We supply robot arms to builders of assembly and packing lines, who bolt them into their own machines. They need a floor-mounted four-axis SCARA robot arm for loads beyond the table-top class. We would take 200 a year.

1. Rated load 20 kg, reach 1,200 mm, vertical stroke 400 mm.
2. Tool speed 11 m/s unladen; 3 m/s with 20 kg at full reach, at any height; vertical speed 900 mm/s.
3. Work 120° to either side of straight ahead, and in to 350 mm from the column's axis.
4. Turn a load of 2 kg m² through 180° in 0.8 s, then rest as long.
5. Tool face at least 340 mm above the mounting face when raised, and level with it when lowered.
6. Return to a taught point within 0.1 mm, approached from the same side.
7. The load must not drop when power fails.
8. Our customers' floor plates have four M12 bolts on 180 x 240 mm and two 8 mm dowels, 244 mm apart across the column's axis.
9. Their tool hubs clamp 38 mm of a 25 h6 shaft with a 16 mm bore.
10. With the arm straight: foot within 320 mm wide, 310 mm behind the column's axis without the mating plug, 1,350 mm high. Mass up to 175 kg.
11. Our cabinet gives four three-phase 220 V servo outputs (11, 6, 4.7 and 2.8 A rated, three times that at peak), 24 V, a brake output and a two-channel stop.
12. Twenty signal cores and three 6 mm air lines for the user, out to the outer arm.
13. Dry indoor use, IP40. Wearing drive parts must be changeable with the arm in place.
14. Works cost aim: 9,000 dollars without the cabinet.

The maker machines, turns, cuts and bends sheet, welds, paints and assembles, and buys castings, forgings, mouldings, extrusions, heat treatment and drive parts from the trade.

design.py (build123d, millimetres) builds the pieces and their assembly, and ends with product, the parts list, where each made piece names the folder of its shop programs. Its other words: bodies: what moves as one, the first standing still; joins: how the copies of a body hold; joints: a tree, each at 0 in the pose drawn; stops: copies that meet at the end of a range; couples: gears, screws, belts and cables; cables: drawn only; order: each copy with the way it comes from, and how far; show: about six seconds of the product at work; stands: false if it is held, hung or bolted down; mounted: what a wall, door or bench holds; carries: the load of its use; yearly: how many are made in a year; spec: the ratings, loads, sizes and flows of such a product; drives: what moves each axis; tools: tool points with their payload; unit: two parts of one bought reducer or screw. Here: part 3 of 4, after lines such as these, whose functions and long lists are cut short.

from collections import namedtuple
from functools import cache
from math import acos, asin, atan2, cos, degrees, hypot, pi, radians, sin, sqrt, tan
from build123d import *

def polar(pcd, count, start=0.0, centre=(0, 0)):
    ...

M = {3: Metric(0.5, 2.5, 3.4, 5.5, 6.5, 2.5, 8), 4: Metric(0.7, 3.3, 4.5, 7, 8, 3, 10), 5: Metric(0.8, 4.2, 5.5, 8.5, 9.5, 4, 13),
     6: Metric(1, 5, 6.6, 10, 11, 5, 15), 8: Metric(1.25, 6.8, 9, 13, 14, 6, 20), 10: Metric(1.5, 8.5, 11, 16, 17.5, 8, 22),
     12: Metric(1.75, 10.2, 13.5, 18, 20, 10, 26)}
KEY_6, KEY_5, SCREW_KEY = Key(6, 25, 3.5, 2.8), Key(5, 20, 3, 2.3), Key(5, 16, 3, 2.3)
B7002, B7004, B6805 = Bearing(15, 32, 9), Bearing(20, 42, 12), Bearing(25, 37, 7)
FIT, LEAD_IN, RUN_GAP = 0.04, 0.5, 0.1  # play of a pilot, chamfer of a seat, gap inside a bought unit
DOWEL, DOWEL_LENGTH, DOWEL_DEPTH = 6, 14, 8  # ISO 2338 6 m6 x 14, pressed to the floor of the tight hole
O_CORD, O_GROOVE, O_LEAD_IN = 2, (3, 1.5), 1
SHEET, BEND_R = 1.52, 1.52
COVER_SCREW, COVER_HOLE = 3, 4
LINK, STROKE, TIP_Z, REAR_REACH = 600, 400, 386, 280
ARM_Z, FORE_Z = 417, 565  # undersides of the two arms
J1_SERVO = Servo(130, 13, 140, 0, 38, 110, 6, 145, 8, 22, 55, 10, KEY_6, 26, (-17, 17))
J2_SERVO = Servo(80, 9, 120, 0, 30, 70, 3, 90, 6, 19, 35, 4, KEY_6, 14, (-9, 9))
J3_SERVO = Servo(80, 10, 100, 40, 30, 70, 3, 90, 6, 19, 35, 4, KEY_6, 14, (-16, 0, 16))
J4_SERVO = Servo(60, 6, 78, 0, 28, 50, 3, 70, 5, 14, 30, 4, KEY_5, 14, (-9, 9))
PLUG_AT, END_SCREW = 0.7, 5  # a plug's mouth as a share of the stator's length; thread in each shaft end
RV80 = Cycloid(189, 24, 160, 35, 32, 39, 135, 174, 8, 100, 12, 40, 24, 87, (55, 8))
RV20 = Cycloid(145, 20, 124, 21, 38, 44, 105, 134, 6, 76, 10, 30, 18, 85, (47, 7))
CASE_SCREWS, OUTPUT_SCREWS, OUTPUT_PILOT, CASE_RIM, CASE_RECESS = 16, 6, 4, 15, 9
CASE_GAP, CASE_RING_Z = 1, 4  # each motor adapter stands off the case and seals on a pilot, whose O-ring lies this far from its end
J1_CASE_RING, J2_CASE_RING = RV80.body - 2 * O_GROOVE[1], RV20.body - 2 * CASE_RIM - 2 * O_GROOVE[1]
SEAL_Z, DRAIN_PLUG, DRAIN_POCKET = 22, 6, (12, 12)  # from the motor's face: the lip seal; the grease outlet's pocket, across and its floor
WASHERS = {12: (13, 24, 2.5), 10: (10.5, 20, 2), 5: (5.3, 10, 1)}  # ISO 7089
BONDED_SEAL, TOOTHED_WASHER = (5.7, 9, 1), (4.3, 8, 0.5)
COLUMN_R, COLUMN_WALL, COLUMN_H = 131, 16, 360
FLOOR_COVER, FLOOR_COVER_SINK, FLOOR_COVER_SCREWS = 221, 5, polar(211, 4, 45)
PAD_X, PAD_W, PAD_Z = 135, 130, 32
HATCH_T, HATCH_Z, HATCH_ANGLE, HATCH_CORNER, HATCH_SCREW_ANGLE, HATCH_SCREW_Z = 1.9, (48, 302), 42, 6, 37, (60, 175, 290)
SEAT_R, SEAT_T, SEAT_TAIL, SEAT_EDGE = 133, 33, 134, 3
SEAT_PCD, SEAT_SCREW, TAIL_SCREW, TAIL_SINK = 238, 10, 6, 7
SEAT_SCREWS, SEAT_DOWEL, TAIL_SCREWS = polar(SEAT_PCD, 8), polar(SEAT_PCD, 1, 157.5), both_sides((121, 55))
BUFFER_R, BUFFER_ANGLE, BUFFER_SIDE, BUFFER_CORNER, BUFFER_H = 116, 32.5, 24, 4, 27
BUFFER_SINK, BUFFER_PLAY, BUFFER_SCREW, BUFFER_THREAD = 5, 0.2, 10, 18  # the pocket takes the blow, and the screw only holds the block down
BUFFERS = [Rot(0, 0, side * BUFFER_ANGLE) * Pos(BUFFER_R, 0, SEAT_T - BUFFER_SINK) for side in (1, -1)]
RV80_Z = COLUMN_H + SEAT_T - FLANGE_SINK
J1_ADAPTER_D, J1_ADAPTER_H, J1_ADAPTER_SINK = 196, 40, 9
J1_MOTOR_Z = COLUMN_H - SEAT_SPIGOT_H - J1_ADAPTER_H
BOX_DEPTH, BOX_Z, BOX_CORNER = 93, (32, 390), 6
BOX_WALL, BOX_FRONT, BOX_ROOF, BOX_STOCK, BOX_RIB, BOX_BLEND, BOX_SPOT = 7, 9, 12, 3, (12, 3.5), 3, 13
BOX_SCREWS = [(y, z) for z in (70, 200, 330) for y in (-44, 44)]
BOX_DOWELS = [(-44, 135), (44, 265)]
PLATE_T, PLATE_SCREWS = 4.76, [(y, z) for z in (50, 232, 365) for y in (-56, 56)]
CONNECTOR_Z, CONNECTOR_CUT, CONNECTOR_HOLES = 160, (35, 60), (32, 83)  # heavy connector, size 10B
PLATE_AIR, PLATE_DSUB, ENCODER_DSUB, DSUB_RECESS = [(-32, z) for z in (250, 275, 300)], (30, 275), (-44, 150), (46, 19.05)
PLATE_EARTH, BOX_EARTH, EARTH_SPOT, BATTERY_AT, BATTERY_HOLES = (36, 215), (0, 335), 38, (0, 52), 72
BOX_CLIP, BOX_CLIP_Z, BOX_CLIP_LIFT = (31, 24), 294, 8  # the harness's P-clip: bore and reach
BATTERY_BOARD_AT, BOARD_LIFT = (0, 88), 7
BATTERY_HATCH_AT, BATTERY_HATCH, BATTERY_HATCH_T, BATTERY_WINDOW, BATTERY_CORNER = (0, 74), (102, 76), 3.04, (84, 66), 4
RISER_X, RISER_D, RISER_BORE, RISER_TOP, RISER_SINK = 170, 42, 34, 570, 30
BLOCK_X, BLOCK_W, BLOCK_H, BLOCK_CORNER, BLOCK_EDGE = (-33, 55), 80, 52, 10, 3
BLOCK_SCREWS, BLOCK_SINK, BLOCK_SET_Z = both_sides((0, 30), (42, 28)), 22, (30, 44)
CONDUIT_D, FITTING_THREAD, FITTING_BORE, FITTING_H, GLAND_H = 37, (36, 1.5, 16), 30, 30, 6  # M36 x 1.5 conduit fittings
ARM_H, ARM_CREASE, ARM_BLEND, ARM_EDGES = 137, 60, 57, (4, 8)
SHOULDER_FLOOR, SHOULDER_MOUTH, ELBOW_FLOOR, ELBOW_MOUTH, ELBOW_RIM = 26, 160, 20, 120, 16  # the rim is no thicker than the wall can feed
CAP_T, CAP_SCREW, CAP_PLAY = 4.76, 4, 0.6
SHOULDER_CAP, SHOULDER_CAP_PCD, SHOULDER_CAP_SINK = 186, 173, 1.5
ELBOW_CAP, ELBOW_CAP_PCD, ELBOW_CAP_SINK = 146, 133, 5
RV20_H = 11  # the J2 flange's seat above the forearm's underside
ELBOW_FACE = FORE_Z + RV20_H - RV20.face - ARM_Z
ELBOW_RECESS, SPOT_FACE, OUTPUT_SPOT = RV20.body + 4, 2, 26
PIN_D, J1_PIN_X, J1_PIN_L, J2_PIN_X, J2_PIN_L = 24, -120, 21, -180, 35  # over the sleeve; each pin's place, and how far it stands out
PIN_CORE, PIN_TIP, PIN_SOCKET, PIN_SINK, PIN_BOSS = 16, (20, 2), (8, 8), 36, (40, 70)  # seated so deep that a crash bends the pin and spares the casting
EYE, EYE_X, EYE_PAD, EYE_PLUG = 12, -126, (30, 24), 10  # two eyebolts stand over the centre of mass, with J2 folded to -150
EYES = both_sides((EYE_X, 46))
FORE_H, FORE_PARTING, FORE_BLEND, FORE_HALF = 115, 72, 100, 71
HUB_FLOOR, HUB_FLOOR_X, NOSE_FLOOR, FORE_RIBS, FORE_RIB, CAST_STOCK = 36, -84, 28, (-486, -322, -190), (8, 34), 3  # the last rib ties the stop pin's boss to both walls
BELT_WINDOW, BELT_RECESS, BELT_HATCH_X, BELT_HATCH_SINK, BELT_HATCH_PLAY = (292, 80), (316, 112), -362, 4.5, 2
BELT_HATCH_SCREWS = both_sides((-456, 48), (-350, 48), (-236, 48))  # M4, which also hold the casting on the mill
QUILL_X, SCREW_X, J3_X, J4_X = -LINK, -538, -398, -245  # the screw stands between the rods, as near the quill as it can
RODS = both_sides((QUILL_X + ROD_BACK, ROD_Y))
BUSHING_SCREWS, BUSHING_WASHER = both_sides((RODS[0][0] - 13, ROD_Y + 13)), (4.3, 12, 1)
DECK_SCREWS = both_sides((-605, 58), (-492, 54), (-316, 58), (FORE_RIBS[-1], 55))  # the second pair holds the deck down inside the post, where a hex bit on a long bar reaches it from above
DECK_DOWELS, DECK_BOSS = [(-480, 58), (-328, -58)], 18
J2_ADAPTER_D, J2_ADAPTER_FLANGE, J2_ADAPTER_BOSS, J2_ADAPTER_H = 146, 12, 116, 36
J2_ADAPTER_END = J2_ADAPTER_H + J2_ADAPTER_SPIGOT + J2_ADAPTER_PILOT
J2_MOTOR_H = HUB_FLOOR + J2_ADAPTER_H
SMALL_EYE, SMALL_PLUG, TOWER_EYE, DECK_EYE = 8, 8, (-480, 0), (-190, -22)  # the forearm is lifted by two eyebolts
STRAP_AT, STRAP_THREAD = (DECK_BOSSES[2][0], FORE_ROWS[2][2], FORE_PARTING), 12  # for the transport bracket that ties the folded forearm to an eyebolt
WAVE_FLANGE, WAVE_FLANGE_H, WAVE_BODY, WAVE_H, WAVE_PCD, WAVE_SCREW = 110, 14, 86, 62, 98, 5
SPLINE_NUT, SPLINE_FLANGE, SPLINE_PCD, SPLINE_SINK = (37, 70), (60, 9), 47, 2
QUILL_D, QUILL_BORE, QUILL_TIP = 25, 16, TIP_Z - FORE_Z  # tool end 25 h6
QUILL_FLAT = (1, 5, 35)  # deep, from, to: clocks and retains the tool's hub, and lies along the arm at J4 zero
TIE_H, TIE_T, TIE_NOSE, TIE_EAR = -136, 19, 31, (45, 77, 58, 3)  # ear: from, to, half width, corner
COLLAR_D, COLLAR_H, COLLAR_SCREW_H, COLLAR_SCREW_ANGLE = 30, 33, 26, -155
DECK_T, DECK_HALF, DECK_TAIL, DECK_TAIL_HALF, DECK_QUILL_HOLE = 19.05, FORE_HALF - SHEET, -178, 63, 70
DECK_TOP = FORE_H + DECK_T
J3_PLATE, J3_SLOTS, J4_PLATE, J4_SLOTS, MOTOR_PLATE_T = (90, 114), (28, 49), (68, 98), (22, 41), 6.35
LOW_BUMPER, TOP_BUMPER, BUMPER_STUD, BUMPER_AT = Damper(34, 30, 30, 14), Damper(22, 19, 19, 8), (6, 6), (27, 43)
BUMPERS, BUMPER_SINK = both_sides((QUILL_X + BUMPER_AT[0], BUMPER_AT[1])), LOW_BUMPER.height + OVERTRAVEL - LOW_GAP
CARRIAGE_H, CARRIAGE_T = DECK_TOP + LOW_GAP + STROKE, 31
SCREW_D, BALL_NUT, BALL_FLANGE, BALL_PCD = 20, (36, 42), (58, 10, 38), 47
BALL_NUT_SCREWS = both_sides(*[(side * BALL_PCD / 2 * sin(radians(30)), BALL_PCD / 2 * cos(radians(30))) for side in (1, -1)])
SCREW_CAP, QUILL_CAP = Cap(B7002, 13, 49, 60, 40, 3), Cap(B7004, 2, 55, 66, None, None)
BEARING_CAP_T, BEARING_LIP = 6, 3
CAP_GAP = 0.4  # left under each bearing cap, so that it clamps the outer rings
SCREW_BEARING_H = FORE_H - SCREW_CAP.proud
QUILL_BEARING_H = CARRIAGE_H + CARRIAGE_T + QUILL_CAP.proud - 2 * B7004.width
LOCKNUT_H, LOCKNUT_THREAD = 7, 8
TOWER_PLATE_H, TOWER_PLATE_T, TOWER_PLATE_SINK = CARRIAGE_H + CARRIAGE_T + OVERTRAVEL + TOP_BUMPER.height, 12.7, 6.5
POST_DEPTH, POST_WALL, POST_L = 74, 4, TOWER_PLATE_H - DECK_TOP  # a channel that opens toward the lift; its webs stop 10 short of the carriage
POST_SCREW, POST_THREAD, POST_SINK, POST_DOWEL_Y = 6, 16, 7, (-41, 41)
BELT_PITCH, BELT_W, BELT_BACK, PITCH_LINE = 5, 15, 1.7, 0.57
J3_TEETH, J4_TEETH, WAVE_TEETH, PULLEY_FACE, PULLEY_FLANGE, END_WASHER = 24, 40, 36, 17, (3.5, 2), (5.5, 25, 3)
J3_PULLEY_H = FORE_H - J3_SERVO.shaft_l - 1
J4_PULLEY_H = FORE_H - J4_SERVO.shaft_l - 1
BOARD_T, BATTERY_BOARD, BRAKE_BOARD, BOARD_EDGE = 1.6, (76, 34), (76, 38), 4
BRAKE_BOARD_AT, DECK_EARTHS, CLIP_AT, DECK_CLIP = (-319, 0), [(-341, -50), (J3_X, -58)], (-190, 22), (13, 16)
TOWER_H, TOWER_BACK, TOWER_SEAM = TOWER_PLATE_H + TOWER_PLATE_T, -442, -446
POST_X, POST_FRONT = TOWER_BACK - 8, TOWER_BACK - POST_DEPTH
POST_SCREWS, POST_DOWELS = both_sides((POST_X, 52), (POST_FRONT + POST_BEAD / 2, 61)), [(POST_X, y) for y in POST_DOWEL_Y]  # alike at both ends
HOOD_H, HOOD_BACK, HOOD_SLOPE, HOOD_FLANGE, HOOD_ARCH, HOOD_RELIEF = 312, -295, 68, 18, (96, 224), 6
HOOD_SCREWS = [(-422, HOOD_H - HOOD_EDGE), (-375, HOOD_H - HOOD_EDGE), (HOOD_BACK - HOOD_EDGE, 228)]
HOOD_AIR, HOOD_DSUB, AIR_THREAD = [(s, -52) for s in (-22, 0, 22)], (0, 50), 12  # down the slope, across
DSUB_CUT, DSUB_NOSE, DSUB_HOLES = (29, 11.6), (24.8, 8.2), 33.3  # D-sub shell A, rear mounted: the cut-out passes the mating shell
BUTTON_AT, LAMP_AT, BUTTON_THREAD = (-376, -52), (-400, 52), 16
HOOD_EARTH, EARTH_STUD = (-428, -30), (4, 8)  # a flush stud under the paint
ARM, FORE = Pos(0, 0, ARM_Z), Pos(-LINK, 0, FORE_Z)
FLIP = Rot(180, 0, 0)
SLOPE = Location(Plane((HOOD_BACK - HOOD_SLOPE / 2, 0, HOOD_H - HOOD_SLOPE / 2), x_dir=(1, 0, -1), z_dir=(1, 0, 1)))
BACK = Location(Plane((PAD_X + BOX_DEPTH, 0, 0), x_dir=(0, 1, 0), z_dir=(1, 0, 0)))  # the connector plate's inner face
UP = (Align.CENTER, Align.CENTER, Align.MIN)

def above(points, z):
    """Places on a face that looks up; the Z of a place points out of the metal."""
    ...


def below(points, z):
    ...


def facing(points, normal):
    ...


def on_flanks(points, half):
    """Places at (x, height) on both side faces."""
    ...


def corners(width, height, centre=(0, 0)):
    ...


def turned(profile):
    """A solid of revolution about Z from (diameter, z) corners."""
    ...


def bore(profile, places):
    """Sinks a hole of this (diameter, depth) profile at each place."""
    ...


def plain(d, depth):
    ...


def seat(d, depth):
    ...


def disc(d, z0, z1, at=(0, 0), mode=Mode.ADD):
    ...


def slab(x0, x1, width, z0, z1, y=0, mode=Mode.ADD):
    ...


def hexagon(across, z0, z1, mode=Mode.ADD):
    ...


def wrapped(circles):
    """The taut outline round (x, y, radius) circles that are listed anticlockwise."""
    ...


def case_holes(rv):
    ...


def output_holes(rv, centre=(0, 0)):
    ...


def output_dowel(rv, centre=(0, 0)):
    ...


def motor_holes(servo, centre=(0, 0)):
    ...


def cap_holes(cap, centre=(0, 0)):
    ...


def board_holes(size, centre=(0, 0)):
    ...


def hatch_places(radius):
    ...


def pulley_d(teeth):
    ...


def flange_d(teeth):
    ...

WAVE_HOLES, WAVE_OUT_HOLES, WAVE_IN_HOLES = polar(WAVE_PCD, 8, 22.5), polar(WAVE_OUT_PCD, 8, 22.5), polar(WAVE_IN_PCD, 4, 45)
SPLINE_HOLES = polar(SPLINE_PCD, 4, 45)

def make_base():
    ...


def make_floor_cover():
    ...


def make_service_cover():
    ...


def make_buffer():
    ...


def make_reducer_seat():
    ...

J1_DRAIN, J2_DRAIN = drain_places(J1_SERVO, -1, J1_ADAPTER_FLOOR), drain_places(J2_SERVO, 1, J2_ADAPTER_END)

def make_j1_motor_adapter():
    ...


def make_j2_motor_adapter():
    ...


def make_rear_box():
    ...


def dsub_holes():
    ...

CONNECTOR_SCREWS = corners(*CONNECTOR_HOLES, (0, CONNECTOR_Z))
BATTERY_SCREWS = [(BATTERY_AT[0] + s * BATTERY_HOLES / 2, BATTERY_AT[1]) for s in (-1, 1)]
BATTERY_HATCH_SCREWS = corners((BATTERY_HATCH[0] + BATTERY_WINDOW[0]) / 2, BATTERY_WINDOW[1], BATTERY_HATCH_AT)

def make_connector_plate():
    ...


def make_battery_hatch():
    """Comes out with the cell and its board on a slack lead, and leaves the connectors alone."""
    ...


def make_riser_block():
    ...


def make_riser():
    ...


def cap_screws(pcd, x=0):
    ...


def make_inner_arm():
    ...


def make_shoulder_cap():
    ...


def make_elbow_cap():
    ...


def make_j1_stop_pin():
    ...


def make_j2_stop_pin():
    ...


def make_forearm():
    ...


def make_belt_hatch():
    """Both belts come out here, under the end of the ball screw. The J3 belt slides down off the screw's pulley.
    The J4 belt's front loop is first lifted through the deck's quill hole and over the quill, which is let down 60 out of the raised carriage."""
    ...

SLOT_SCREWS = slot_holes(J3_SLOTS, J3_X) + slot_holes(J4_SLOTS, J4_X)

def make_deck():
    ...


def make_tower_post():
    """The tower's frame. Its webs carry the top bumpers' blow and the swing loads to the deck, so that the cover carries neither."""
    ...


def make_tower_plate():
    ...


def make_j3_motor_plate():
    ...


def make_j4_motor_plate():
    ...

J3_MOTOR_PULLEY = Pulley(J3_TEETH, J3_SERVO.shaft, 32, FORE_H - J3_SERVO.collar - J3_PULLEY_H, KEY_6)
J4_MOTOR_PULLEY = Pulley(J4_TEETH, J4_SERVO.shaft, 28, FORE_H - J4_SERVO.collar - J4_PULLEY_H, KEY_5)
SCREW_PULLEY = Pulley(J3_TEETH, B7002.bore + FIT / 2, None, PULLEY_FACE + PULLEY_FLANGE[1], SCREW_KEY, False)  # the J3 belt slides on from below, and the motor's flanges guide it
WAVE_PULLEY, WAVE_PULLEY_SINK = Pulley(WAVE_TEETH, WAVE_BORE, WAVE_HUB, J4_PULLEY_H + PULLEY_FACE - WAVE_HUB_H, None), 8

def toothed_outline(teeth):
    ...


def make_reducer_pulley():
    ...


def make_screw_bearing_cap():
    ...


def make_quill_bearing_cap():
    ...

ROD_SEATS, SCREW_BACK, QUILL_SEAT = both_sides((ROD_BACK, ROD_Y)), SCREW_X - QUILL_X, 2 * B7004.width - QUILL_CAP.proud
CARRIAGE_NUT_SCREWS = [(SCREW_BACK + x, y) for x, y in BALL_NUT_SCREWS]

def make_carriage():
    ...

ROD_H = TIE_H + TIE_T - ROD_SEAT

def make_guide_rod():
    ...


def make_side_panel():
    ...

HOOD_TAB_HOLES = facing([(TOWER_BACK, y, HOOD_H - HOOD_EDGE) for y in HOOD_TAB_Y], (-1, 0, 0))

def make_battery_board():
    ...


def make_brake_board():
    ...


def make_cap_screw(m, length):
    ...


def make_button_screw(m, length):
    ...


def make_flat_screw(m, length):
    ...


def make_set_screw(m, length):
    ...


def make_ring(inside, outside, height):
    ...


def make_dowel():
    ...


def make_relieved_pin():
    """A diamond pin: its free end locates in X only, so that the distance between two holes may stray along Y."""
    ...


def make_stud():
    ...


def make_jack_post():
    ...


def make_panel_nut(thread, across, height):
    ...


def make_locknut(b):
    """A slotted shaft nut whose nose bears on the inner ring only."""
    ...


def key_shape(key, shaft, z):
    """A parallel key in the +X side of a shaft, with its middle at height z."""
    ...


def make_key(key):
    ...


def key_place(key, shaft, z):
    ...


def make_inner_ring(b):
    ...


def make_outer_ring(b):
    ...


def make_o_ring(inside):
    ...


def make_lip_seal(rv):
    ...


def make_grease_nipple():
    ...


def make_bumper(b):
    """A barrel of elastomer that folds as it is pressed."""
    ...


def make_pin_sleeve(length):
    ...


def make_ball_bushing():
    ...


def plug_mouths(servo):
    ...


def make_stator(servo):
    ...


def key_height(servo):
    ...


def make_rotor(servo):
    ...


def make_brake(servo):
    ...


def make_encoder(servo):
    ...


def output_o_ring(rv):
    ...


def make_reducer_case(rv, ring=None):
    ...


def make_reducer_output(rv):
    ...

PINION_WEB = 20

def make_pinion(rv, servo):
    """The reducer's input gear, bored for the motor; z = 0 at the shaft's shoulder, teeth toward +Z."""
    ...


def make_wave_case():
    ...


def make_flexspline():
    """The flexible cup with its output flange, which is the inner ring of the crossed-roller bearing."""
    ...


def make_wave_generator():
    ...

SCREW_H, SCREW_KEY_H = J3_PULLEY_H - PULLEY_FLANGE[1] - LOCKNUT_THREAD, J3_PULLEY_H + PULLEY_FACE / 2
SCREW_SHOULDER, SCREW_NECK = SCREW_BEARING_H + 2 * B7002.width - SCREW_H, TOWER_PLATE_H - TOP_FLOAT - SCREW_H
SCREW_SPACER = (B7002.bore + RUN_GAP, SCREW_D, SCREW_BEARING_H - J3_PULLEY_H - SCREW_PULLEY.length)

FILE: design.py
QUILL_SHOULDER = QUILL_BEARING_H - QUILL_TIP

QUILL_L = QUILL_SHOULDER + 2 * B7004.width + LOCKNUT_THREAD
SPLINE_GROOVES, SPLINE_BALL, SPLINE_START = polar(QUILL_D + 1, 4), 4, 100


def make_ball_screw():
    journal, tip, end = B7002.bore, B7002.bore - FIT / 2, SCREW_NECK + B7002.width
    with BuildPart() as screw:
        add(turned([(0, 0), (journal - 1, 0), (journal, LEAD_IN), (journal, SCREW_SHOULDER), (SCREW_D, SCREW_SHOULDER), (SCREW_D, SCREW_NECK),
                    (tip, SCREW_NECK), (tip, end - LEAD_IN), (tip - 1, end), (0, end)]))
        add(key_shape(SCREW_KEY, journal, SCREW_KEY_H - SCREW_H), mode=Mode.SUBTRACT)
    return screw.part


def make_ball_nut():
    d, thick, flats = BALL_FLANGE
    with BuildPart() as nut:
        disc(d, 0, thick)
        slab(-flats / 2, flats / 2, d, 0, thick, mode=Mode.INTERSECT)
        disc(BALL_NUT[0] - FIT, -BALL_NUT[1], 0)
        disc(SCREW_D + RUN_GAP, -BALL_NUT[1], thick, mode=Mode.SUBTRACT)
        bore(plain(M[6].clear, thick), above(BALL_NUT_SCREWS, thick))
    return nut.part


def make_quill():
    deep, start, end = QUILL_FLAT
    with BuildPart() as quill:
        add(turned([(QUILL_BORE, 0), (QUILL_D - 1, 0), (QUILL_D, 0.5), (QUILL_D, QUILL_SHOULDER), (B7004.bore, QUILL_SHOULDER), (B7004.bore, QUILL_L - 0.5), (B7004.bore - 1, QUILL_L), (QUILL_BORE, QUILL_L)]))
        for at in SPLINE_GROOVES:
            disc(SPLINE_BALL + RUN_GAP, SPLINE_START, QUILL_SHOULDER, at, Mode.SUBTRACT)
        slab(-QUILL_D / 2, QUILL_D / 2, 2 * deep, start, end, QUILL_D / 2, Mode.SUBTRACT)
    return quill.part


def make_spline_nut():
    (body, length), (flange, thick) = SPLINE_NUT, SPLINE_FLANGE
    with BuildPart() as nut:
        add(turned([(QUILL_D + RUN_GAP, thick - length), (body - 1, thick - length), (body - FIT, thick - length + LEAD_IN), (body - FIT, 0), (flange, 0), (flange, thick), (QUILL_D + RUN_GAP, thick)]))
        for at in SPLINE_GROOVES:
            disc(SPLINE_BALL, 2 * thick - length, 0, at)
        bore(plain(M[5].clear, thick), above(SPLINE_HOLES, thick))
    return nut.part


def make_pulley(p):
    flange, thick = flange_d(p.teeth), PULLEY_FLANGE[1]
    with BuildPart() as wheel:
        extrude(at(-thick) * toothed_outline(p.teeth), PULLEY_FACE + 2 * thick, dir=(0, 0, 1))
        if p.flanged:
            disc(flange, -thick, 0)
            disc(flange, PULLEY_FACE, PULLEY_FACE + thick)
        if p.hub:
            disc(p.hub, PULLEY_FACE + thick, p.length)
        bore(seat(p.bore, p.length + thick), above([(0, 0)], p.length))
        slab(0, p.bore / 2 + p.key.in_hub, p.key.width, -thick, p.length, mode=Mode.SUBTRACT)
    return wheel.part


def make_belt(front, rear, span):  # drawn without its teeth, which run in the pulleys' grooves
    with BuildPart() as belt:
        for back, mode in ((BELT_BACK, Mode.ADD), (0, Mode.SUBTRACT)):
            extrude(wrapped([(0, 0, pulley_d(front) / 2 + back), (span, 0, pulley_d(rear) / 2 + back)]), BELT_W, dir=(0, 0, 1), mode=mode)
    return belt.part


# ================================================================ Bought parts: fittings and connectors (panel face at z = 0, outside toward +Z)
def make_riser_fitting():
    thread, _, depth = FITTING_THREAD
    with BuildPart() as fitting:
        with BuildSketch(Plane.XZ):
            with BuildLine():
                Polyline((RISER_D / 2, FITTING_H), (FITTING_BORE / 2, FITTING_H), (FITTING_BORE / 2, 3 - depth), (thread / 2, 3 - depth), (thread / 2, 0), (RISER_D / 2 + 0.5, 0))
                ThreePointArc((RISER_D / 2 + 0.5, 0), (RISER_D / 2 + 3, FITTING_H / 2), (RISER_D / 2, FITTING_H))
            make_face()
        revolve(axis=Axis.Z)
    return fitting.part


GLAND_NECK = 11


def make_hood_gland():
    thread = FITTING_THREAD[0]
    with BuildPart() as gland:
        add(turned([(FITTING_BORE, -GLAND_NECK), (thread, -GLAND_NECK), (thread, 0), (thread + 12, 0), (thread + 12, GLAND_H / 2), (thread + 5, GLAND_H), (FITTING_BORE, GLAND_H)]))
    return gland.part


def spout(d, z, length):
    """A stub that leaves the axis at depth z, 45 degrees toward +X."""
    with Locations(Plane((0, 0, -z), z_dir=(1, 0, -1))):
        Cylinder(d / 2, length, align=UP)


def spout_mouth(z, length):
    return Vector(length / sqrt(2), 0, -z - length / sqrt(2))


AIR_SPOUT, DSUB_SPOUT, DSUB_BACK = (10, 13), (14, 16), 18


def make_air_fitting():
    with BuildPart() as fitting:
        add(turned([(0, -AIR_SPOUT[0] - 3), (8, -AIR_SPOUT[0] - 3), (11, -AIR_SPOUT[0]), (11, 0), (AIR_THREAD, 0), (AIR_THREAD, 11), (9, 11), (9, 14), (11, 14), (11, 16), (6, 16), (6, 2), (0, 2)]))
        hexagon(14, -4, 0)
        spout(10, *AIR_SPOUT)
    return fitting.part


def make_dsub(angled=True):
    with BuildPart() as socket:
        slab(-19.6, 19.6, 12.5, -6, 0)
        slab(-14, 14, 12.5, -DSUB_BACK, -6)
        if angled:
            spout(10, *DSUB_SPOUT)
        with BuildSketch():
            RectangleRounded(*DSUB_NOSE, 2)
        extrude(amount=6)
        bore(plain(1, 4), above([(2.3 * (k - (n - 1) / 2), y) for n, y in ((9, 2), (9, -2), (8, 0)) for k in range(n)], 6))
        bore(plain(3, 6), above(dsub_holes(), 0))
    return socket.part


BUTTON_BODY = 26


def panel_device(head):
    with BuildPart() as device:
        add(turned([(0, -BUTTON_BODY), (BUTTON_THREAD - 2, -BUTTON_BODY), (BUTTON_THREAD - 2, -12), (BUTTON_THREAD, -12), (BUTTON_THREAD, 0), *head]))
        fillet(device.edges().group_by(Axis.Z)[-1], 2)
    return device.part


def make_release_button():
    return panel_device([(23, 0), (22, 2), (15, 8), (0, 8)])


def make_lamp():
    return panel_device([(21, 0), (21, 2), (16, 2), (15, 6), (0, 6)])


CONNECTOR_FLANGE, CONNECTOR_INSERT = 5, 14


def make_heavy_connector():
    (wide, high), wall, tip = (43, 73), 27, REAR_REACH - PAD_X - BOX_DEPTH - PLATE_T
    with BuildPart() as housing:
        with BuildSketch():
            RectangleRounded(wide, CONNECTOR_HOLES[1] + 10, 4)
        extrude(amount=CONNECTOR_FLANGE)
        with BuildSketch():
            RectangleRounded(wide, high, 5)
        extrude(amount=wall)
        slab(-17, 17, 57, -PLATE_T - CONNECTOR_INSERT, 0)
        slab(-18.5, 18.5, high - 6, wall - 6, wall, mode=Mode.SUBTRACT)
        bore(plain(5, 8), above([(7.5 * i - 11.25, y) for i in range(4) for y in (-15, 0)], wall - 6))
        bore(plain(3.5, 8), above([(6.5 * i - 9.75, y) for i in range(4) for y in (12, 18)], wall - 6))
        bore(plain(M[4].clear, CONNECTOR_FLANGE), above(corners(*CONNECTOR_HOLES), CONNECTOR_FLANGE))
        # Two locking levers: a cheek on each side, and a grip across them
        with BuildSketch(mode=Mode.PRIVATE) as cheeks:
            Polygon((14, 12), (26, 10), (40, 24), (38, 36), (31, tip), (20, tip), (21, tip - 5), (26, 34), (22, 27), (14, 24), align=None)
            fillet(cheeks.vertices(), 2)
            mirror(about=Plane.YZ)
        for side in (1, -1):
            extrude(Plane.YZ.offset(side * wide / 2) * cheeks.sketch_local, 8, dir=(side, 0, 0))
            with Locations(Plane.YZ * Pos(side * 27, tip - 3.5)):
                Cylinder(2.5, wide + 2)
    return housing.part


CELL_D, CELL_L, CELL_H = 14.5, 50.5, 9.5  # size AA, and the height of its axis


def make_cell():
    with BuildPart() as cell:
        with Locations(Plane.YZ):
            Cylinder(CELL_D / 2, CELL_L)
    return cell.part


def make_cell_holder():
    with BuildPart() as holder:
        slab(-BATTERY_HOLES / 2 - 4, BATTERY_HOLES / 2 + 4, 17, 0, 2)
        slab(-28.5, 28.5, 17, 2, CELL_H + 6)
        slab(-CELL_L / 2, CELL_L / 2, 17, CELL_H, CELL_H + 6, mode=Mode.SUBTRACT)
        with Locations((0, 0, CELL_H)):
            add(make_cell(), mode=Mode.SUBTRACT)
        bore(plain(M[3].clear, 2), above([(s * BATTERY_HOLES / 2, 0) for s in (-1, 1)], 2))
    return holder.part


LUG_T, LUG_REACH = 0.8, 16


def make_earth_lug():
    with BuildPart() as lug:
        disc(8, 0, LUG_T)
        slab(0, LUG_REACH, 5, 0, LUG_T)
        slab(8, LUG_REACH, 5, 0, 5)
        disc(4.3, 0, LUG_T, mode=Mode.SUBTRACT)
    return lug.part


CLIP_T = 1.5


def make_cable_clip(inside, reach):
    with BuildPart() as clip:
        slab(-5, 5, reach + 5, 0, CLIP_T, (reach - 5) / 2)
        with Locations(Plane.YZ * Pos(reach, inside / 2 + CLIP_T + 0.2)):
            Cylinder(inside / 2 + CLIP_T, 10)
            Cylinder(inside / 2, 10, mode=Mode.SUBTRACT)
        disc(M[4].clear, 0, CLIP_T, mode=Mode.SUBTRACT)
    return clip.part


# ================================================================ Where things sit
ORIGIN = Location()
SEAT = Pos(0, 0, COLUMN_H)
J1_REDUCER, J1_ADAPTER = Pos(0, 0, RV80_Z), Pos(0, 0, J1_MOTOR_Z)
J1_MOTOR = J1_ADAPTER * FLIP
J2_REDUCER, J2_ADAPTER = FORE * Pos(0, 0, RV20_H) * FLIP, FORE * Pos(0, 0, J2_MOTOR_H) * FLIP
J2_MOTOR = FORE * Pos(0, 0, J2_MOTOR_H) * Rot(0, 0, 180)
J3_MOTOR = FORE * Pos(J3_X, 0, FORE_H)
J4_MOTOR = FORE * Pos(J4_X, 0, FORE_H) * Rot(0, 0, 180)
DECK, TOWER_PLATE, NOSE, SCREW = FORE * Pos(0, 0, FORE_H), FORE * Pos(0, 0, TOWER_PLATE_H), FORE * Pos(QUILL_X, 0, 0), FORE * Pos(SCREW_X, 0, 0)
CARRIAGE, TIE = NOSE * Pos(0, 0, CARRIAGE_H), NOSE * Pos(0, 0, TIE_H)
BLOCK, PANEL = Pos(RISER_X, 0, BOX_Z[1]), FORE * SLOPE
COLLAR = TIE * Pos(0, 0, TIE_T) * Rot(0, 0, COLLAR_SCREW_ANGLE)
PLATE_AIR_PLACES = [BACK * Pos(*p) * Rot(0, 0, 90) for p in PLATE_AIR]
HOOD_AIR_PLACES = [PANEL * Pos(*p, -SHEET) for p in HOOD_AIR]
DSUB_PLACES = [BACK * Pos(*PLATE_DSUB, PLATE_T - SHEET) * Rot(0, 0, 90), PANEL * Pos(*HOOD_DSUB, -SHEET)]
ENCODER_PLACE, BATTERY = BACK * Pos(*ENCODER_DSUB, PLATE_T - SHEET) * Rot(0, 0, 90), BACK * Pos(0, 0, PLATE_T)
BOX_WALL_FACE = Location(Plane((PAD_X + BOX_FRONT, 0, 0), x_dir=(0, 1, 0), z_dir=(1, 0, 0)))
BOX_CLIP_PLACE = BOX_WALL_FACE * Pos(-BOX_CLIP[1], BOX_CLIP_Z) * Rot(0, 0, -90)
EARTH_PLACES = [BACK * Pos(*PLATE_EARTH) * FLIP * Rot(0, 0, -90), BOX_WALL_FACE * Pos(*BOX_EARTH, -SPOT_FACE),
                *[DECK * Pos(*p, DECK_T) * Rot(0, 0, turn) for p, turn in zip(DECK_EARTHS, (90, 180))], FORE * Pos(*HOOD_EARTH, HOOD_H - SHEET) * FLIP * Rot(0, 0, 90)]
LUG_PLACES = [place * Pos(0, 0, TOOTHED_WASHER[2]) for place in EARTH_PLACES]
BOX_PINS, DECK_PINS = facing([(PAD_X - DOWEL_DEPTH, y, z) for y, z in BOX_DOWELS], (1, 0, 0)), above(DECK_DOWELS, -DOWEL_DEPTH)
ARM_PINS = below(output_dowel(RV80), OUTPUT_PILOT + DOWEL_DEPTH) + above(output_dowel(RV20, (-LINK, 0)), ELBOW_FACE - DOWEL_DEPTH)
POST_ENDS = [DECK * Pos(POST_X, 0, DECK_T + DOWEL_DEPTH) * Rot(0, 180, 0), DECK * Pos(POST_X, 0, DECK_T + POST_L - DOWEL_DEPTH)]
BATTERY_BOARD_PLACE = BATTERY * Pos(*BATTERY_BOARD_AT, -BOARD_LIFT) * FLIP
BRAKE_BOARD_PLACE = DECK * Pos(*BRAKE_BOARD_AT, DECK_T + BOARD_LIFT) * Rot(0, 0, 90)


def placed(part, frame, places):
    return [frame * place * part for place in places]


def at(z):
    return Pos(0, 0, z)


def clocked(place, partner):
    """A diamond pin's place: it is pressed with its lands square, within 2 degrees, to the line to the dowel or pilot that it works with."""
    toward = (place.inverse() * partner).position
    return place * Rot(0, 0, degrees(atan2(toward.Y, toward.X)) - 90)


def pinion_place(motor, servo):
    return motor * at(-servo.collar) * FLIP


def pinion_screw_place(motor, servo):
    return motor * at(-servo.shaft_l - 1 - PINION_WEB) * FLIP


def shaft_key(motor, servo):
    return motor * key_place(servo.key, servo.shaft, key_height(servo))


# ================================================================ Cables and air lines
def routed(body, way, d):
    """Points and headings of a cable along straight legs between these corners, with round bends."""
    way, radius, stations = [Vector(p) for p in way], 3.3 * d, []
    headings = [(b - a).normalized() for a, b in zip(way, way[1:])]
    for corner, before, after in zip(way[1:], headings, headings[1:]):
        half = radians(before.get_angle(after)) / 2
        middle = corner + (after - before).normalized() * radius * (1 / cos(half) - 1)
        stations += [(corner - before * radius * tan(half), before), *[(middle, (before + after).normalized())] * (half > 0.5), (corner + after * radius * tan(half), after)]
    return [[body, list(p), list(h)] for p, h in [(way[0], headings[0]), *stations, (way[-1], headings[-1])]]


def point(frame, x, y, z):
    return (frame * Pos(x, y, z)).position


# The conduit's centre line: body, x, z, and its heading from +X toward +Z.
# It stands free between its two swivels; its middle is listed with the inner arm, whose swing it roughly follows
CONDUIT = [("base", RISER_X, RISER_TOP + FITTING_H, 90), ("base", 127, 904, 108), ("inner arm", -90, 1124, 156), ("inner arm", -413, 1190, 180),
           ("forearm", -689, 1087, 219), ("forearm", point(PANEL, 0, 0, GLAND_H).X, point(PANEL, 0, 0, GLAND_H).Z, 225)]
BUNDLE = polar(22.5, 11)  # places round the user cable: outward from the conduit's arch, and across it
DOWN, AHEAD = Vector(0, 0, -1), Vector(-1, 0, -1).normalized()


def in_conduit(out=0.0, across=0.0):
    return [[body, [x + out * sin(radians(a)), across, z - out * cos(radians(a))], [cos(radians(a)), 0, sin(radians(a))]] for body, x, z, a in CONDUIT]


def harness(d, finish, lane, start, heading, end, height, via=()):
    """From a terminal in the rear box up the riser, through the conduit, then down to this height in the hood and on to a terminal."""
    out, across = lane
    run, rise = start + heading * (4 * d + 2), Vector(RISER_X + out, across, 0)
    first = [start, run, rise + Vector(0, 0, run.Z + 45)] if heading.Z or abs(start.Y - across) > d else [start, rise + Vector(0, 0, start.Z)]
    mouth = point(PANEL, -out, across, -GLAND_NECK)
    knee = mouth + AHEAD * (1.5 * d)
    last = [mouth, knee, Vector(knee.X, knee.Y, FORE_Z + height), *via, end]
    return {"d": d, "finish": finish, "through": routed("base", first + [rise + Vector(0, 0, RISER_TOP)], d) + in_conduit(out, across) + routed("forearm", last, d)}


def lead(d, finish, body, way):
    return {"d": d, "finish": finish, "through": routed(body, way, d)}


def level(p, height):
    return Vector(p.X, p.Y, FORE_Z + height)


BATTERY_HEADERS = {"J1": (-22, 0), "J2": (14, 0), "J3": (-11, 0)}
BRAKE_HEADERS = {"J1": (-22, -6), "J2": (22, 6), "J3": (-22, 8), "J4": (22, -8)}


def cables():
    power, signal, air, thin, earth, inward = "orange rubber", "green rubber", "blue plastic", "black rubber", "yellow rubber", Vector(-1, 0, 0)
    pin = lambda y, z: point(BACK, y, CONNECTOR_Z + z, -CONNECTOR_INSERT)
    plugs = lambda motor, servo: [point(motor, *mouth) for mouth in plug_mouths(servo)]
    j1, j2, j3, j4 = plugs(J1_MOTOR, J1_SERVO), plugs(J2_MOTOR, J2_SERVO), plugs(J3_MOTOR, J3_SERVO), plugs(J4_MOTOR, J4_SERVO)
    brake, battery = {k: point(BRAKE_BOARD_PLACE, *p, BOARD_T) for k, p in BRAKE_HEADERS.items()}, {k: point(BATTERY_BOARD_PLACE, *p, BOARD_T) for k, p in BATTERY_HEADERS.items()}
    clip = lambda x, y: point(DECK, CLIP_AT[0] + x, CLIP_AT[1] + DECK_CLIP[1] + y, DECK_T + CLIP_T + DECK_CLIP[0] / 2 + 0.2)
    from_connector = lambda d, finish, lane, z, end, height, via: harness(d, finish, BUNDLE[lane], pin(BUNDLE[lane][1], z), inward, end, height, via)
    encoder = lambda z: point(ENCODER_PLACE, z, 0, -DSUB_BACK)
    from_encoder = lambda lane, z, end, height, via: harness(5, signal, BUNDLE[lane], encoder(z), inward, end, height, via)
    to_elbow = lambda plug, y: [point(FORE, HOOD_BACK + 5, CLIP_AT[1] + DECK_CLIP[1] + y, 200), clip(-20, y), clip(30, y), point(FORE, -110, plug.Y, 190), level(plug, 190)]
    found = [{"d": CONDUIT_D, "finish": "#3a3a3a plastic", "through": in_conduit()}]
    end = pin(10, -22)
    found.append(lead(10, power, "base", [j1[0], Vector(j1[0].X, j1[0].Y, end.Z), Vector(PAD_X + 30, end.Y, end.Z), end]))
    end = encoder(-6.5)
    found.append(lead(6, signal, "base", [j1[1], Vector(j1[1].X, j1[1].Y, end.Z), Vector(PAD_X + 15, j1[1].Y, end.Z), end + inward * 20, end]))
    found += [from_connector(7.2, power, 3, 8, j2[0], 200, to_elbow(j2[0], 2.7)), from_encoder(4, 10.5, j2[1], 200, to_elbow(j2[1], -3.6)),
              from_connector(6, power, 5, -8, j4[0], 210, [level(j4[0], 210)]), from_encoder(6, -0.5, j4[1], 210, [level(j4[1], 210)]),
              from_connector(7.2, power, 1, 16, j3[2], 232, [level(j3[2], 200)]), from_encoder(0, 5, j3[1], 232, [level(j3[1], 200)])]
    found.append(from_connector(4, thin, 2, 24, brake["J1"], 190, [level(brake["J1"], 165)]))
    plate, box, deck, bond, hood = [point(place, LUG_REACH, 0, 3.2) for place in LUG_PLACES]
    found.append(harness(3, earth, BUNDLE[7], pin(BUNDLE[7][1], 16), inward, deck, 180, [deck + Vector(0, 15, 25), deck + Vector(0, 15, 0)]))
    start = pin(14, 24)
    found.append(lead(3, earth, "base", [start, start + inward * 14, Vector(start.X - 14, plate.Y, plate.Z + 14), plate - DOWN * 14, plate]))
    found.append(lead(3, earth, "base", [start, Vector(box.X + 20, box.Y + 14, start.Z), Vector(box.X + 20, box.Y + 14, box.Z - 50), box + Vector(0, 14, 0), box]))
    found.append(lead(3, earth, "forearm", [bond, Vector(hood.X, bond.Y, bond.Z), Vector(hood.X, bond.Y, hood.Z), hood]))
    for lane, low, high in zip((8, 9, 10), PLATE_AIR_PLACES, HOOD_AIR_PLACES[::-1]):
        start, end = point(low, *spout_mouth(*AIR_SPOUT)), point(high, *spout_mouth(*AIR_SPOUT))
        found.append(harness(6, air, BUNDLE[lane], start, (inward - DOWN).normalized(), end, 205, [level(end, 205)]))
    start, end = (point(place, *spout_mouth(*DSUB_SPOUT)) for place in DSUB_PLACES)
    found.append(harness(7, "grey rubber", (0, 0), start, (inward - DOWN).normalized(), end, 212, [level(end, 212)]))
    found.append(lead(3, thin, "forearm", [brake["J2"], level(brake["J2"], 222), level(j3[0], 222), j3[0]]))
    for header, (x, y) in (("J3", BUTTON_AT), ("J4", LAMP_AT)):
        end = point(FORE, x, y, HOOD_H - BUTTON_BODY)
        found.append(lead(2.5, thin, "forearm", [brake[header], level(brake[header], 162), point(FORE, -345, y * 1.1, 162), level(end, 185), end]))
    cell, reach = point(BATTERY, -27, BATTERY_AT[1], -CELL_H - 6), inward * 22
    found.append(lead(2, "red rubber", "base", [cell, cell + reach * 0.5, Vector(cell.X, battery["J1"].Y, battery["J1"].Z) + reach * 0.5, battery["J1"]]))
    start, end, sag = battery["J2"] + reach, encoder(-12), DOWN * 36  # the loop lets the battery hatch come out
    found.append(lead(3, thin, "base", [battery["J2"], start, start + sag, start + sag + inward * 40, Vector(start.X - 40, end.Y, end.Z), end]))
    return found


if __name__ == "__main__":
    cap_screw, dowel, locator, cover_screw = make_cap_screw, make_dowel(), make_relieved_pin(), make_button_screw(COVER_SCREW, 8)
    key_6, nipple, rod, panel = make_key(KEY_6), make_grease_nipple(), make_guide_rod(), make_side_panel()
    air_fitting, air_nut, dsub, lug = make_air_fitting(), make_panel_nut(AIR_THREAD, 14, 4), make_dsub(), make_earth_lug()
    panel_nut, spacer, washer = make_panel_nut(BUTTON_THREAD, 19, 3), make_ring(3.2, 6, BOARD_LIFT), make_ring(*WASHERS[5])
    squeeze, drain_plug = O_GROOVE[1] / 2, make_set_screw(DRAIN_PLUG, 8)
    j1_washer, j2_washer, pinion_screws = WASHERS[RV80.out_screw], WASHERS[RV20.out_screw], [pinion_screw_place(J1_MOTOR, J1_SERVO), pinion_screw_place(J2_MOTOR, J2_SERVO)]
    hood_nuts = [place * at(-SHEET) * FLIP for place in on_flanks(HOOD_SCREWS, DECK_HALF) + HOOD_TAB_HOLES]
    pulley_ends = below([(J3_X, 0)], J3_PULLEY_H - PULLEY_FLANGE[1]) + below([(J4_X, 0)], J4_PULLEY_H - PULLEY_FLANGE[1])
    assembly = Compound(children=[
        ORIGIN * make_base(),  # Base-1
        at(FLOOR_COVER_SINK - HATCH_T) * make_floor_cover(),  # Floor cover-1
        *placed(cover_screw, ORIGIN, below(FLOOR_COVER_SCREWS, FLOOR_COVER_SINK - HATCH_T)),  # Floor cover screw
        ORIGIN * make_service_cover(),  # Service cover-1
        *placed(cover_screw, ORIGIN, hatch_places(COLUMN_R + HATCH_T)),  # Service cover screw
        SEAT * make_reducer_seat(),  # Reducer seat-1
        *placed(dowel, SEAT, above(SEAT_DOWEL, -DOWEL_DEPTH)),  # Seat dowel
        *placed(cap_screw(SEAT_SCREW, 40), SEAT, above(SEAT_SCREWS, SEAT_T - SEAT_SCREW - 1)),  # Seat screw
        *placed(cap_screw(TAIL_SCREW, 35), SEAT, above(TAIL_SCREWS, SEAT_T - TAIL_SINK)),  # Tail screw
        *placed(make_buffer(), SEAT, BUFFERS),  # Buffer
        *[SEAT * place * at(BUFFER_H - BUFFER_SCREW - 1) * cap_screw(BUFFER_SCREW, 30) for place in BUFFERS],  # Buffer screw
        J1_REDUCER * make_reducer_case(RV80, J1_CASE_RING),  # J1 reducer case-1
        J1_REDUCER * make_reducer_output(RV80),  # J1 reducer output-1
        J1_REDUCER * at(CASE_RING_Z - RV80.back) * make_o_ring(J1_CASE_RING),  # J1 case O-ring-1
        J1_REDUCER * at(RV80.face - squeeze) * make_o_ring(output_o_ring(RV80)),  # J1 output O-ring-1
        J1_ADAPTER * make_j1_motor_adapter(),  # J1 motor adapter-1
        J1_ADAPTER * at(SEAL_Z) * make_lip_seal(RV80),  # J1 lip seal-1
        *[*placed(drain_plug, J1_ADAPTER, J1_DRAIN[0]), *placed(drain_plug, J2_ADAPTER, J2_DRAIN[0])],  # Drain plug
        *placed(cap_screw(RV80.screw, 70), J1_ADAPTER, below(case_holes(RV80), J1_ADAPTER_SINK)),  # J1 case screw
        J1_MOTOR * make_stator(J1_SERVO),  # J1 stator-1
        J1_MOTOR * make_rotor(J1_SERVO),  # J1 rotor-1
        J1_MOTOR * at(J1_SERVO.body) * make_encoder(J1_SERVO),  # J1 encoder-1
        *placed(cap_screw(J1_SERVO.screw, 30), J1_MOTOR, above(motor_holes(J1_SERVO), J1_SERVO.flange)),  # J1 motor screw
        *[shaft_key(*motor) * key_6 for motor in ((J1_MOTOR, J1_SERVO), (J2_MOTOR, J2_SERVO), (J3_MOTOR, J3_SERVO))],  # Motor key
        pinion_place(J1_MOTOR, J1_SERVO) * make_pinion(RV80, J1_SERVO),  # J1 pinion-1
        *placed(make_ring(*BONDED_SEAL), ORIGIN, pinion_screws),  # Pinion seal
        *[place * at(BONDED_SEAL[2]) * cap_screw(END_SCREW, 30) for place in pinion_screws],  # Pinion screw
        Pos(PAD_X, 0, 0) * make_rear_box(),  # Rear box-1
        BOX_PINS[0] * dowel,  # Box dowel-1
        clocked(BOX_PINS[1], BOX_PINS[0]) * locator,  # Box locator-1
        *placed(cap_screw(6, 20), ORIGIN, facing([(PAD_X + BOX_FRONT - SPOT_FACE, y, z) for y, z in BOX_SCREWS], (1, 0, 0))),  # Box screw
        BOX_CLIP_PLACE * make_ring(4.3, 8, BOX_CLIP_LIFT),  # Clip spacer-1
        BOX_CLIP_PLACE * at(BOX_CLIP_LIFT) * make_cable_clip(*BOX_CLIP),  # Harness clip-1
        BOX_CLIP_PLACE * at(BOX_CLIP_LIFT + CLIP_T) * cap_screw(4, 16),  # Harness clip screw-1
        BLOCK * make_riser_block(),  # Riser block-1
        *placed(cap_screw(5, 40), BLOCK, above(BLOCK_SCREWS, BLOCK_H - BLOCK_SINK)),  # Block screw
        BLOCK * at(BLOCK_H - RISER_SINK) * make_riser(),  # Riser-1
        *placed(make_set_screw(6, 30), BLOCK, facing([((RISER_D - FIT) / 2 + 30, 0, z) for z in BLOCK_SET_Z], (1, 0, 0))),  # Riser set screw
        Pos(RISER_X, 0, RISER_TOP) * make_riser_fitting(),  # Riser fitting-1
        BACK * make_connector_plate(),  # Connector plate-1
        *placed(make_button_screw(4, 10), BACK, above(PLATE_SCREWS, PLATE_T)),  # Plate screw
        BACK * Pos(0, CONNECTOR_Z, PLATE_T) * make_heavy_connector(),  # Heavy connector-1
        *placed(cap_screw(4, 10), BACK, above(CONNECTOR_SCREWS, PLATE_T + CONNECTOR_FLANGE)),  # Connector screw
        *[place * air_fitting for place in PLATE_AIR_PLACES + HOOD_AIR_PLACES],  # Air fitting
        *[place * at(t) * air_nut for places, t in ((PLATE_AIR_PLACES, PLATE_T), (HOOD_AIR_PLACES, SHEET)) for place in places],  # Air fitting nut
        *[place * dsub for place in DSUB_PLACES],  # User socket
        ENCODER_PLACE * make_dsub(False),  # Encoder socket-1
        *[post for place in (*DSUB_PLACES, ENCODER_PLACE) for post in placed(make_jack_post(), place, above(dsub_holes(), SHEET))],  # Jack post
        *placed(make_ring(*TOOTHED_WASHER), ORIGIN, EARTH_PLACES),  # Earth washer
        *[place * lug for place in LUG_PLACES],  # Earth lug
        *[place * at(LUG_T) * cap_screw(4, 6) for place in LUG_PLACES[:-1]],  # Earth screw
        EARTH_PLACES[-1] * at(-SHEET) * make_stud(),  # Earth stud-1
        LUG_PLACES[-1] * at(LUG_T) * make_panel_nut(EARTH_STUD[0], 7, 3.2),  # Earth nut-1
        BATTERY * make_battery_hatch(),  # Battery hatch-1
        *placed(cover_screw, BATTERY, above(BATTERY_HATCH_SCREWS, BATTERY_HATCH_T)),  # Battery hatch screw
        BATTERY * Pos(*BATTERY_AT) * FLIP * make_cell_holder(),  # Cell holder-1
        BATTERY * Pos(*BATTERY_AT, -CELL_H) * make_cell(),  # Cell-1
        *placed(cap_screw(3, 5), BATTERY, below(BATTERY_SCREWS, -2)),  # Holder screw

        BATTERY_BOARD_PLACE * make_battery_board(),  # Battery board-1
        *placed(spacer, BATTERY_BOARD_PLACE, below(board_holes(BATTERY_BOARD), 0)),  # Board spacer
        *placed(cap_screw(3, 12), BATTERY_BOARD_PLACE, above(board_holes(BATTERY_BOARD), BOARD_T)),  # Board screw
        ARM * make_inner_arm(),  # Inner arm-1
        *[ARM * clocked(pin, Pos(x, 0, 0)) * locator for pin, x in zip(ARM_PINS, (0, -LINK))],  # Arm dowel
        *placed(make_ring(*j1_washer), ARM, above(output_holes(RV80), SHOULDER_FLOOR)),  # J1 output washer
        *placed(cap_screw(RV80.out_screw, 40), ARM, above(output_holes(RV80), SHOULDER_FLOOR + j1_washer[2])),  # J1 output screw
        *placed(make_ring(*j2_washer), ARM, below(output_holes(RV20, (-LINK, 0)), ELBOW_FACE - ELBOW_FLOOR)),  # J2 output washer
        *placed(cap_screw(RV20.out_screw, 35), ARM, below(output_holes(RV20, (-LINK, 0)), ELBOW_FACE - ELBOW_FLOOR - j2_washer[2])),  # J2 output screw
        *placed(nipple, ARM, above([(0, 0)], SHOULDER_FLOOR) + below([(-LINK, 0)], ELBOW_FACE - ELBOW_FLOOR)),  # Grease nipple
        ARM * at(ARM_H - SHOULDER_CAP_SINK) * make_shoulder_cap(),  # Shoulder cap-1
        ARM * Pos(-LINK, 0, ELBOW_CAP_SINK) * FLIP * make_elbow_cap(),  # Elbow cap-1
        *placed(make_flat_screw(CAP_SCREW, 12), ARM, above(cap_screws(SHOULDER_CAP_PCD), ARM_H - SHOULDER_CAP_SINK + CAP_T)),  # Cap screw
        *placed(make_flat_screw(CAP_SCREW, 12), ARM, below(cap_screws(ELBOW_CAP_PCD, -LINK), ELBOW_CAP_SINK - CAP_T)),  # Cap screw
        ARM * Pos(J1_PIN_X, 0, PIN_SINK) * FLIP * make_j1_stop_pin(),  # J1 stop pin-1
        ARM * Pos(J1_PIN_X, 0, 0) * FLIP * make_pin_sleeve(J1_PIN_L),  # J1 pin sleeve-1
        *placed(make_set_screw(EYE, EYE_PLUG), ARM, above(EYES, ARM_H)),  # Eye plug
        FORE * make_forearm(),  # Forearm-1
        FORE * at(BELT_HATCH_SINK - HATCH_T) * make_belt_hatch(),  # Belt hatch-1
        *placed(make_button_screw(4, 8), FORE, below(BELT_HATCH_SCREWS, BELT_HATCH_SINK - HATCH_T)),  # Hatch screw
        FORE * Pos(J2_PIN_X, 0, PIN_SINK) * FLIP * make_j2_stop_pin(),  # J2 stop pin-1
        FORE * Pos(J2_PIN_X, 0, 0) * FLIP * make_pin_sleeve(J2_PIN_L),  # J2 pin sleeve-1
        *placed(make_set_screw(SMALL_EYE, SMALL_PLUG), FORE, facing([STRAP_AT], (0, 1, 0)) + above([TOWER_EYE], TOWER_H)),  # Blanking plug
        J2_REDUCER * make_reducer_case(RV20),  # J2 reducer case-1
        J2_REDUCER * make_reducer_output(RV20),  # J2 reducer output-1
        J2_ADAPTER * at(J2_ADAPTER_END - CASE_RING_Z) * make_o_ring(J2_CASE_RING),  # J2 case O-ring-1
        J2_REDUCER * at(RV20.face - squeeze) * make_o_ring(output_o_ring(RV20)),  # J2 output O-ring-1
        J2_ADAPTER * make_j2_motor_adapter(),  # J2 motor adapter-1
        J2_ADAPTER * at(SEAL_Z) * make_lip_seal(RV20),  # J2 lip seal-1
        *placed(cap_screw(RV20.screw, 50), FORE, above(case_holes(RV20), HUB_FLOOR + J2_ADAPTER_FLANGE)),  # J2 case screw
        J2_MOTOR * make_stator(J2_SERVO),  # J2 stator-1
        J2_MOTOR * make_rotor(J2_SERVO),  # J2 rotor-1
        J2_MOTOR * at(J2_SERVO.body) * make_encoder(J2_SERVO),  # J2 encoder-1
        *placed(cap_screw(J2_SERVO.screw, 20), J2_MOTOR, above(motor_holes(J2_SERVO), J2_SERVO.flange)),  # J2 motor screw
        pinion_place(J2_MOTOR, J2_SERVO) * make_pinion(RV20, J2_SERVO),  # J2 pinion-1
        *placed(make_ball_bushing(), FORE, above(RODS, 0)),  # Ball bushing
        *placed(make_ring(*BUSHING_WASHER), FORE, below(BUSHING_SCREWS, 0)),  # Bushing washer
        *placed(make_button_screw(4, 10), FORE, below(BUSHING_SCREWS, -BUSHING_WASHER[2])),  # Bushing screw
        NOSE * make_wave_case(),  # J4 reducer case-1
        NOSE * make_flexspline(),  # Flexspline-1
        NOSE * make_wave_generator(),  # Wave generator-1
        *placed(cap_screw(WAVE_SCREW, 20), NOSE, below(WAVE_HOLES, 5.5)),  # J4 case screw
        NOSE * at(J4_PULLEY_H + PULLEY_FACE) * FLIP * make_reducer_pulley(),  # Reducer pulley-1
        *placed(cap_screw(4, 30), NOSE, above(WAVE_IN_HOLES, J4_PULLEY_H + PULLEY_FACE - WAVE_PULLEY_SINK)),  # Reducer pulley screw
        DECK * make_deck(),  # Deck-1
        DECK * DECK_PINS[0] * dowel,  # Deck dowel-1
        DECK * clocked(DECK_PINS[1], DECK_PINS[0]) * locator,  # Deck locator-1
        *placed(cap_screw(6, 30), DECK, above(DECK_SCREWS, DECK_T)),  # Deck screw
        DECK * at(DECK_T) * make_tower_post(),  # Tower post-1
        *[end * Pos(0, POST_DOWEL_Y[0], 0) * dowel for end in POST_ENDS],  # Post dowel
        *[end * Pos(0, POST_DOWEL_Y[1], 0) * locator for end in POST_ENDS],  # Post locator
        *placed(cap_screw(POST_SCREW, 25), DECK, below(POST_SCREWS, POST_SINK)),  # Post screw
        TOWER_PLATE * make_tower_plate(),  # Tower plate-1
        *placed(cap_screw(POST_SCREW, 20), TOWER_PLATE, above(POST_SCREWS, TOWER_PLATE_T - TOWER_PLATE_SINK)),  # Tower plate screw
        *placed(make_bumper(LOW_BUMPER), FORE, above(BUMPERS, DECK_TOP)),  # Bumper
        *placed(make_bumper(TOP_BUMPER), FORE, below(BUMPERS, TOWER_PLATE_H)),  # Top bumper
        SCREW * at(SCREW_H) * make_ball_screw(),  # Ball screw-1
        *placed(make_inner_ring(B7002), SCREW, [at(SCREW_BEARING_H), at(SCREW_BEARING_H + B7002.width)]),  # Screw bearing inner ring
        *placed(make_outer_ring(B7002), SCREW, [at(SCREW_BEARING_H), at(SCREW_BEARING_H + B7002.width)]),  # Screw bearing outer ring
        SCREW * at(TOWER_PLATE_H) * make_inner_ring(B7002),  # Top bearing inner ring-1
        SCREW * at(TOWER_PLATE_H) * make_outer_ring(B7002),  # Top bearing outer ring-1
        SCREW * at(FORE_H - CAP_GAP) * FLIP * make_screw_bearing_cap(),  # Screw bearing cap-1
        *placed(cap_screw(4, 14), SCREW, below(cap_holes(SCREW_CAP), FORE_H - CAP_GAP - BEARING_CAP_T)),  # Bearing cap screw
        SCREW * at(SCREW_BEARING_H) * FLIP * make_ring(*SCREW_SPACER),  # Screw spacer-1
        SCREW * key_place(SCREW_KEY, B7002.bore, SCREW_KEY_H) * make_key(SCREW_KEY),  # Screw key-1
        SCREW * at(J3_PULLEY_H) * make_pulley(SCREW_PULLEY),  # Screw pulley-1
        SCREW * at(J3_PULLEY_H - PULLEY_FLANGE[1]) * FLIP * make_locknut(B7002),  # Screw locknut-1
        *placed(make_ring(*END_WASHER), FORE, pulley_ends),  # End washer
        *[FORE * place * at(END_WASHER[2]) * cap_screw(END_SCREW, 16) for place in pulley_ends],  # Pulley screw
        SCREW * at(J3_PULLEY_H + 1) * make_belt(J3_TEETH, J3_TEETH, J3_X - SCREW_X),  # J3 belt-1
        J3_MOTOR * at(-MOTOR_PLATE_T) * make_j3_motor_plate(),  # J3 motor plate-1
        J3_MOTOR * make_stator(J3_SERVO),  # J3 stator-1
        J3_MOTOR * make_rotor(J3_SERVO),  # J3 rotor-1
        J3_MOTOR * at(J3_SERVO.body) * make_brake(J3_SERVO),  # J3 brake-1
        J3_MOTOR * at(J3_SERVO.body + J3_SERVO.brake) * make_encoder(J3_SERVO),  # J3 encoder-1
        *placed(cap_screw(J3_SERVO.screw, 16), J3_MOTOR, above(motor_holes(J3_SERVO), J3_SERVO.flange)),  # J3 motor screw
        J3_MOTOR * at(J3_PULLEY_H - FORE_H) * make_pulley(J3_MOTOR_PULLEY),  # J3 motor pulley-1
        J4_MOTOR * at(-MOTOR_PLATE_T) * make_j4_motor_plate(),  # J4 motor plate-1
        J4_MOTOR * make_stator(J4_SERVO),  # J4 stator-1
        J4_MOTOR * make_rotor(J4_SERVO),  # J4 rotor-1
        J4_MOTOR * at(J4_SERVO.body) * make_encoder(J4_SERVO),  # J4 encoder-1
        *placed(cap_screw(J4_SERVO.screw, 12), J4_MOTOR, above(motor_holes(J4_SERVO), J4_SERVO.flange)),  # J4 motor screw
        shaft_key(J4_MOTOR, J4_SERVO) * make_key(KEY_5),  # J4 motor key-1
        J4_MOTOR * at(J4_PULLEY_H - FORE_H) * make_pulley(J4_MOTOR_PULLEY),  # J4 motor pulley-1
        NOSE * at(J4_PULLEY_H + 1) * make_belt(WAVE_TEETH, J4_TEETH, J4_X - QUILL_X),  # J4 belt-1
        *placed(washer, DECK, above(SLOT_SCREWS, DECK_T)),  # Slot washer
        *placed(cap_screw(5, 25), DECK, above(SLOT_SCREWS, DECK_T + 1)),  # Slot screw
        BRAKE_BOARD_PLACE * make_brake_board(),  # Brake board-1
        *placed(spacer, BRAKE_BOARD_PLACE, below(board_holes(BRAKE_BOARD), 0)),  # Board spacer
        *placed(cap_screw(3, 14), BRAKE_BOARD_PLACE, above(board_holes(BRAKE_BOARD), BOARD_T)),  # Brake board screw
        DECK * Pos(*CLIP_AT, DECK_T) * make_cable_clip(*DECK_CLIP),  # Cable clip-1
        DECK * Pos(*CLIP_AT, DECK_T + CLIP_T) * cap_screw(4, 8),  # Clip screw-1
        CARRIAGE * make_carriage(),  # Carriage-1
        CARRIAGE * Pos(SCREW_BACK, 0, CARRIAGE_T) * make_ball_nut(),  # Ball nut-1
        *placed(washer, CARRIAGE, above(CARRIAGE_NUT_SCREWS, CARRIAGE_T + BALL_FLANGE[1])),  # Ball nut washer
        *placed(cap_screw(5, 20), CARRIAGE, above(CARRIAGE_NUT_SCREWS, CARRIAGE_T + BALL_FLANGE[1] + WASHERS[5][2])),  # Ball nut screw
        *placed(make_inner_ring(B7004), NOSE, [at(QUILL_BEARING_H), at(QUILL_BEARING_H + B7004.width)]),  # Quill bearing inner ring
        *placed(make_outer_ring(B7004), NOSE, [at(QUILL_BEARING_H), at(QUILL_BEARING_H + B7004.width)]),  # Quill bearing outer ring
        CARRIAGE * at(CARRIAGE_T + CAP_GAP) * make_quill_bearing_cap(),  # Quill bearing cap-1
        *placed(cap_screw(4, 14), CARRIAGE, above(cap_holes(QUILL_CAP), CARRIAGE_T + CAP_GAP + BEARING_CAP_T)),  # Bearing cap screw
        *placed(rod, NOSE, above(ROD_SEATS, ROD_H)),  # Guide rod
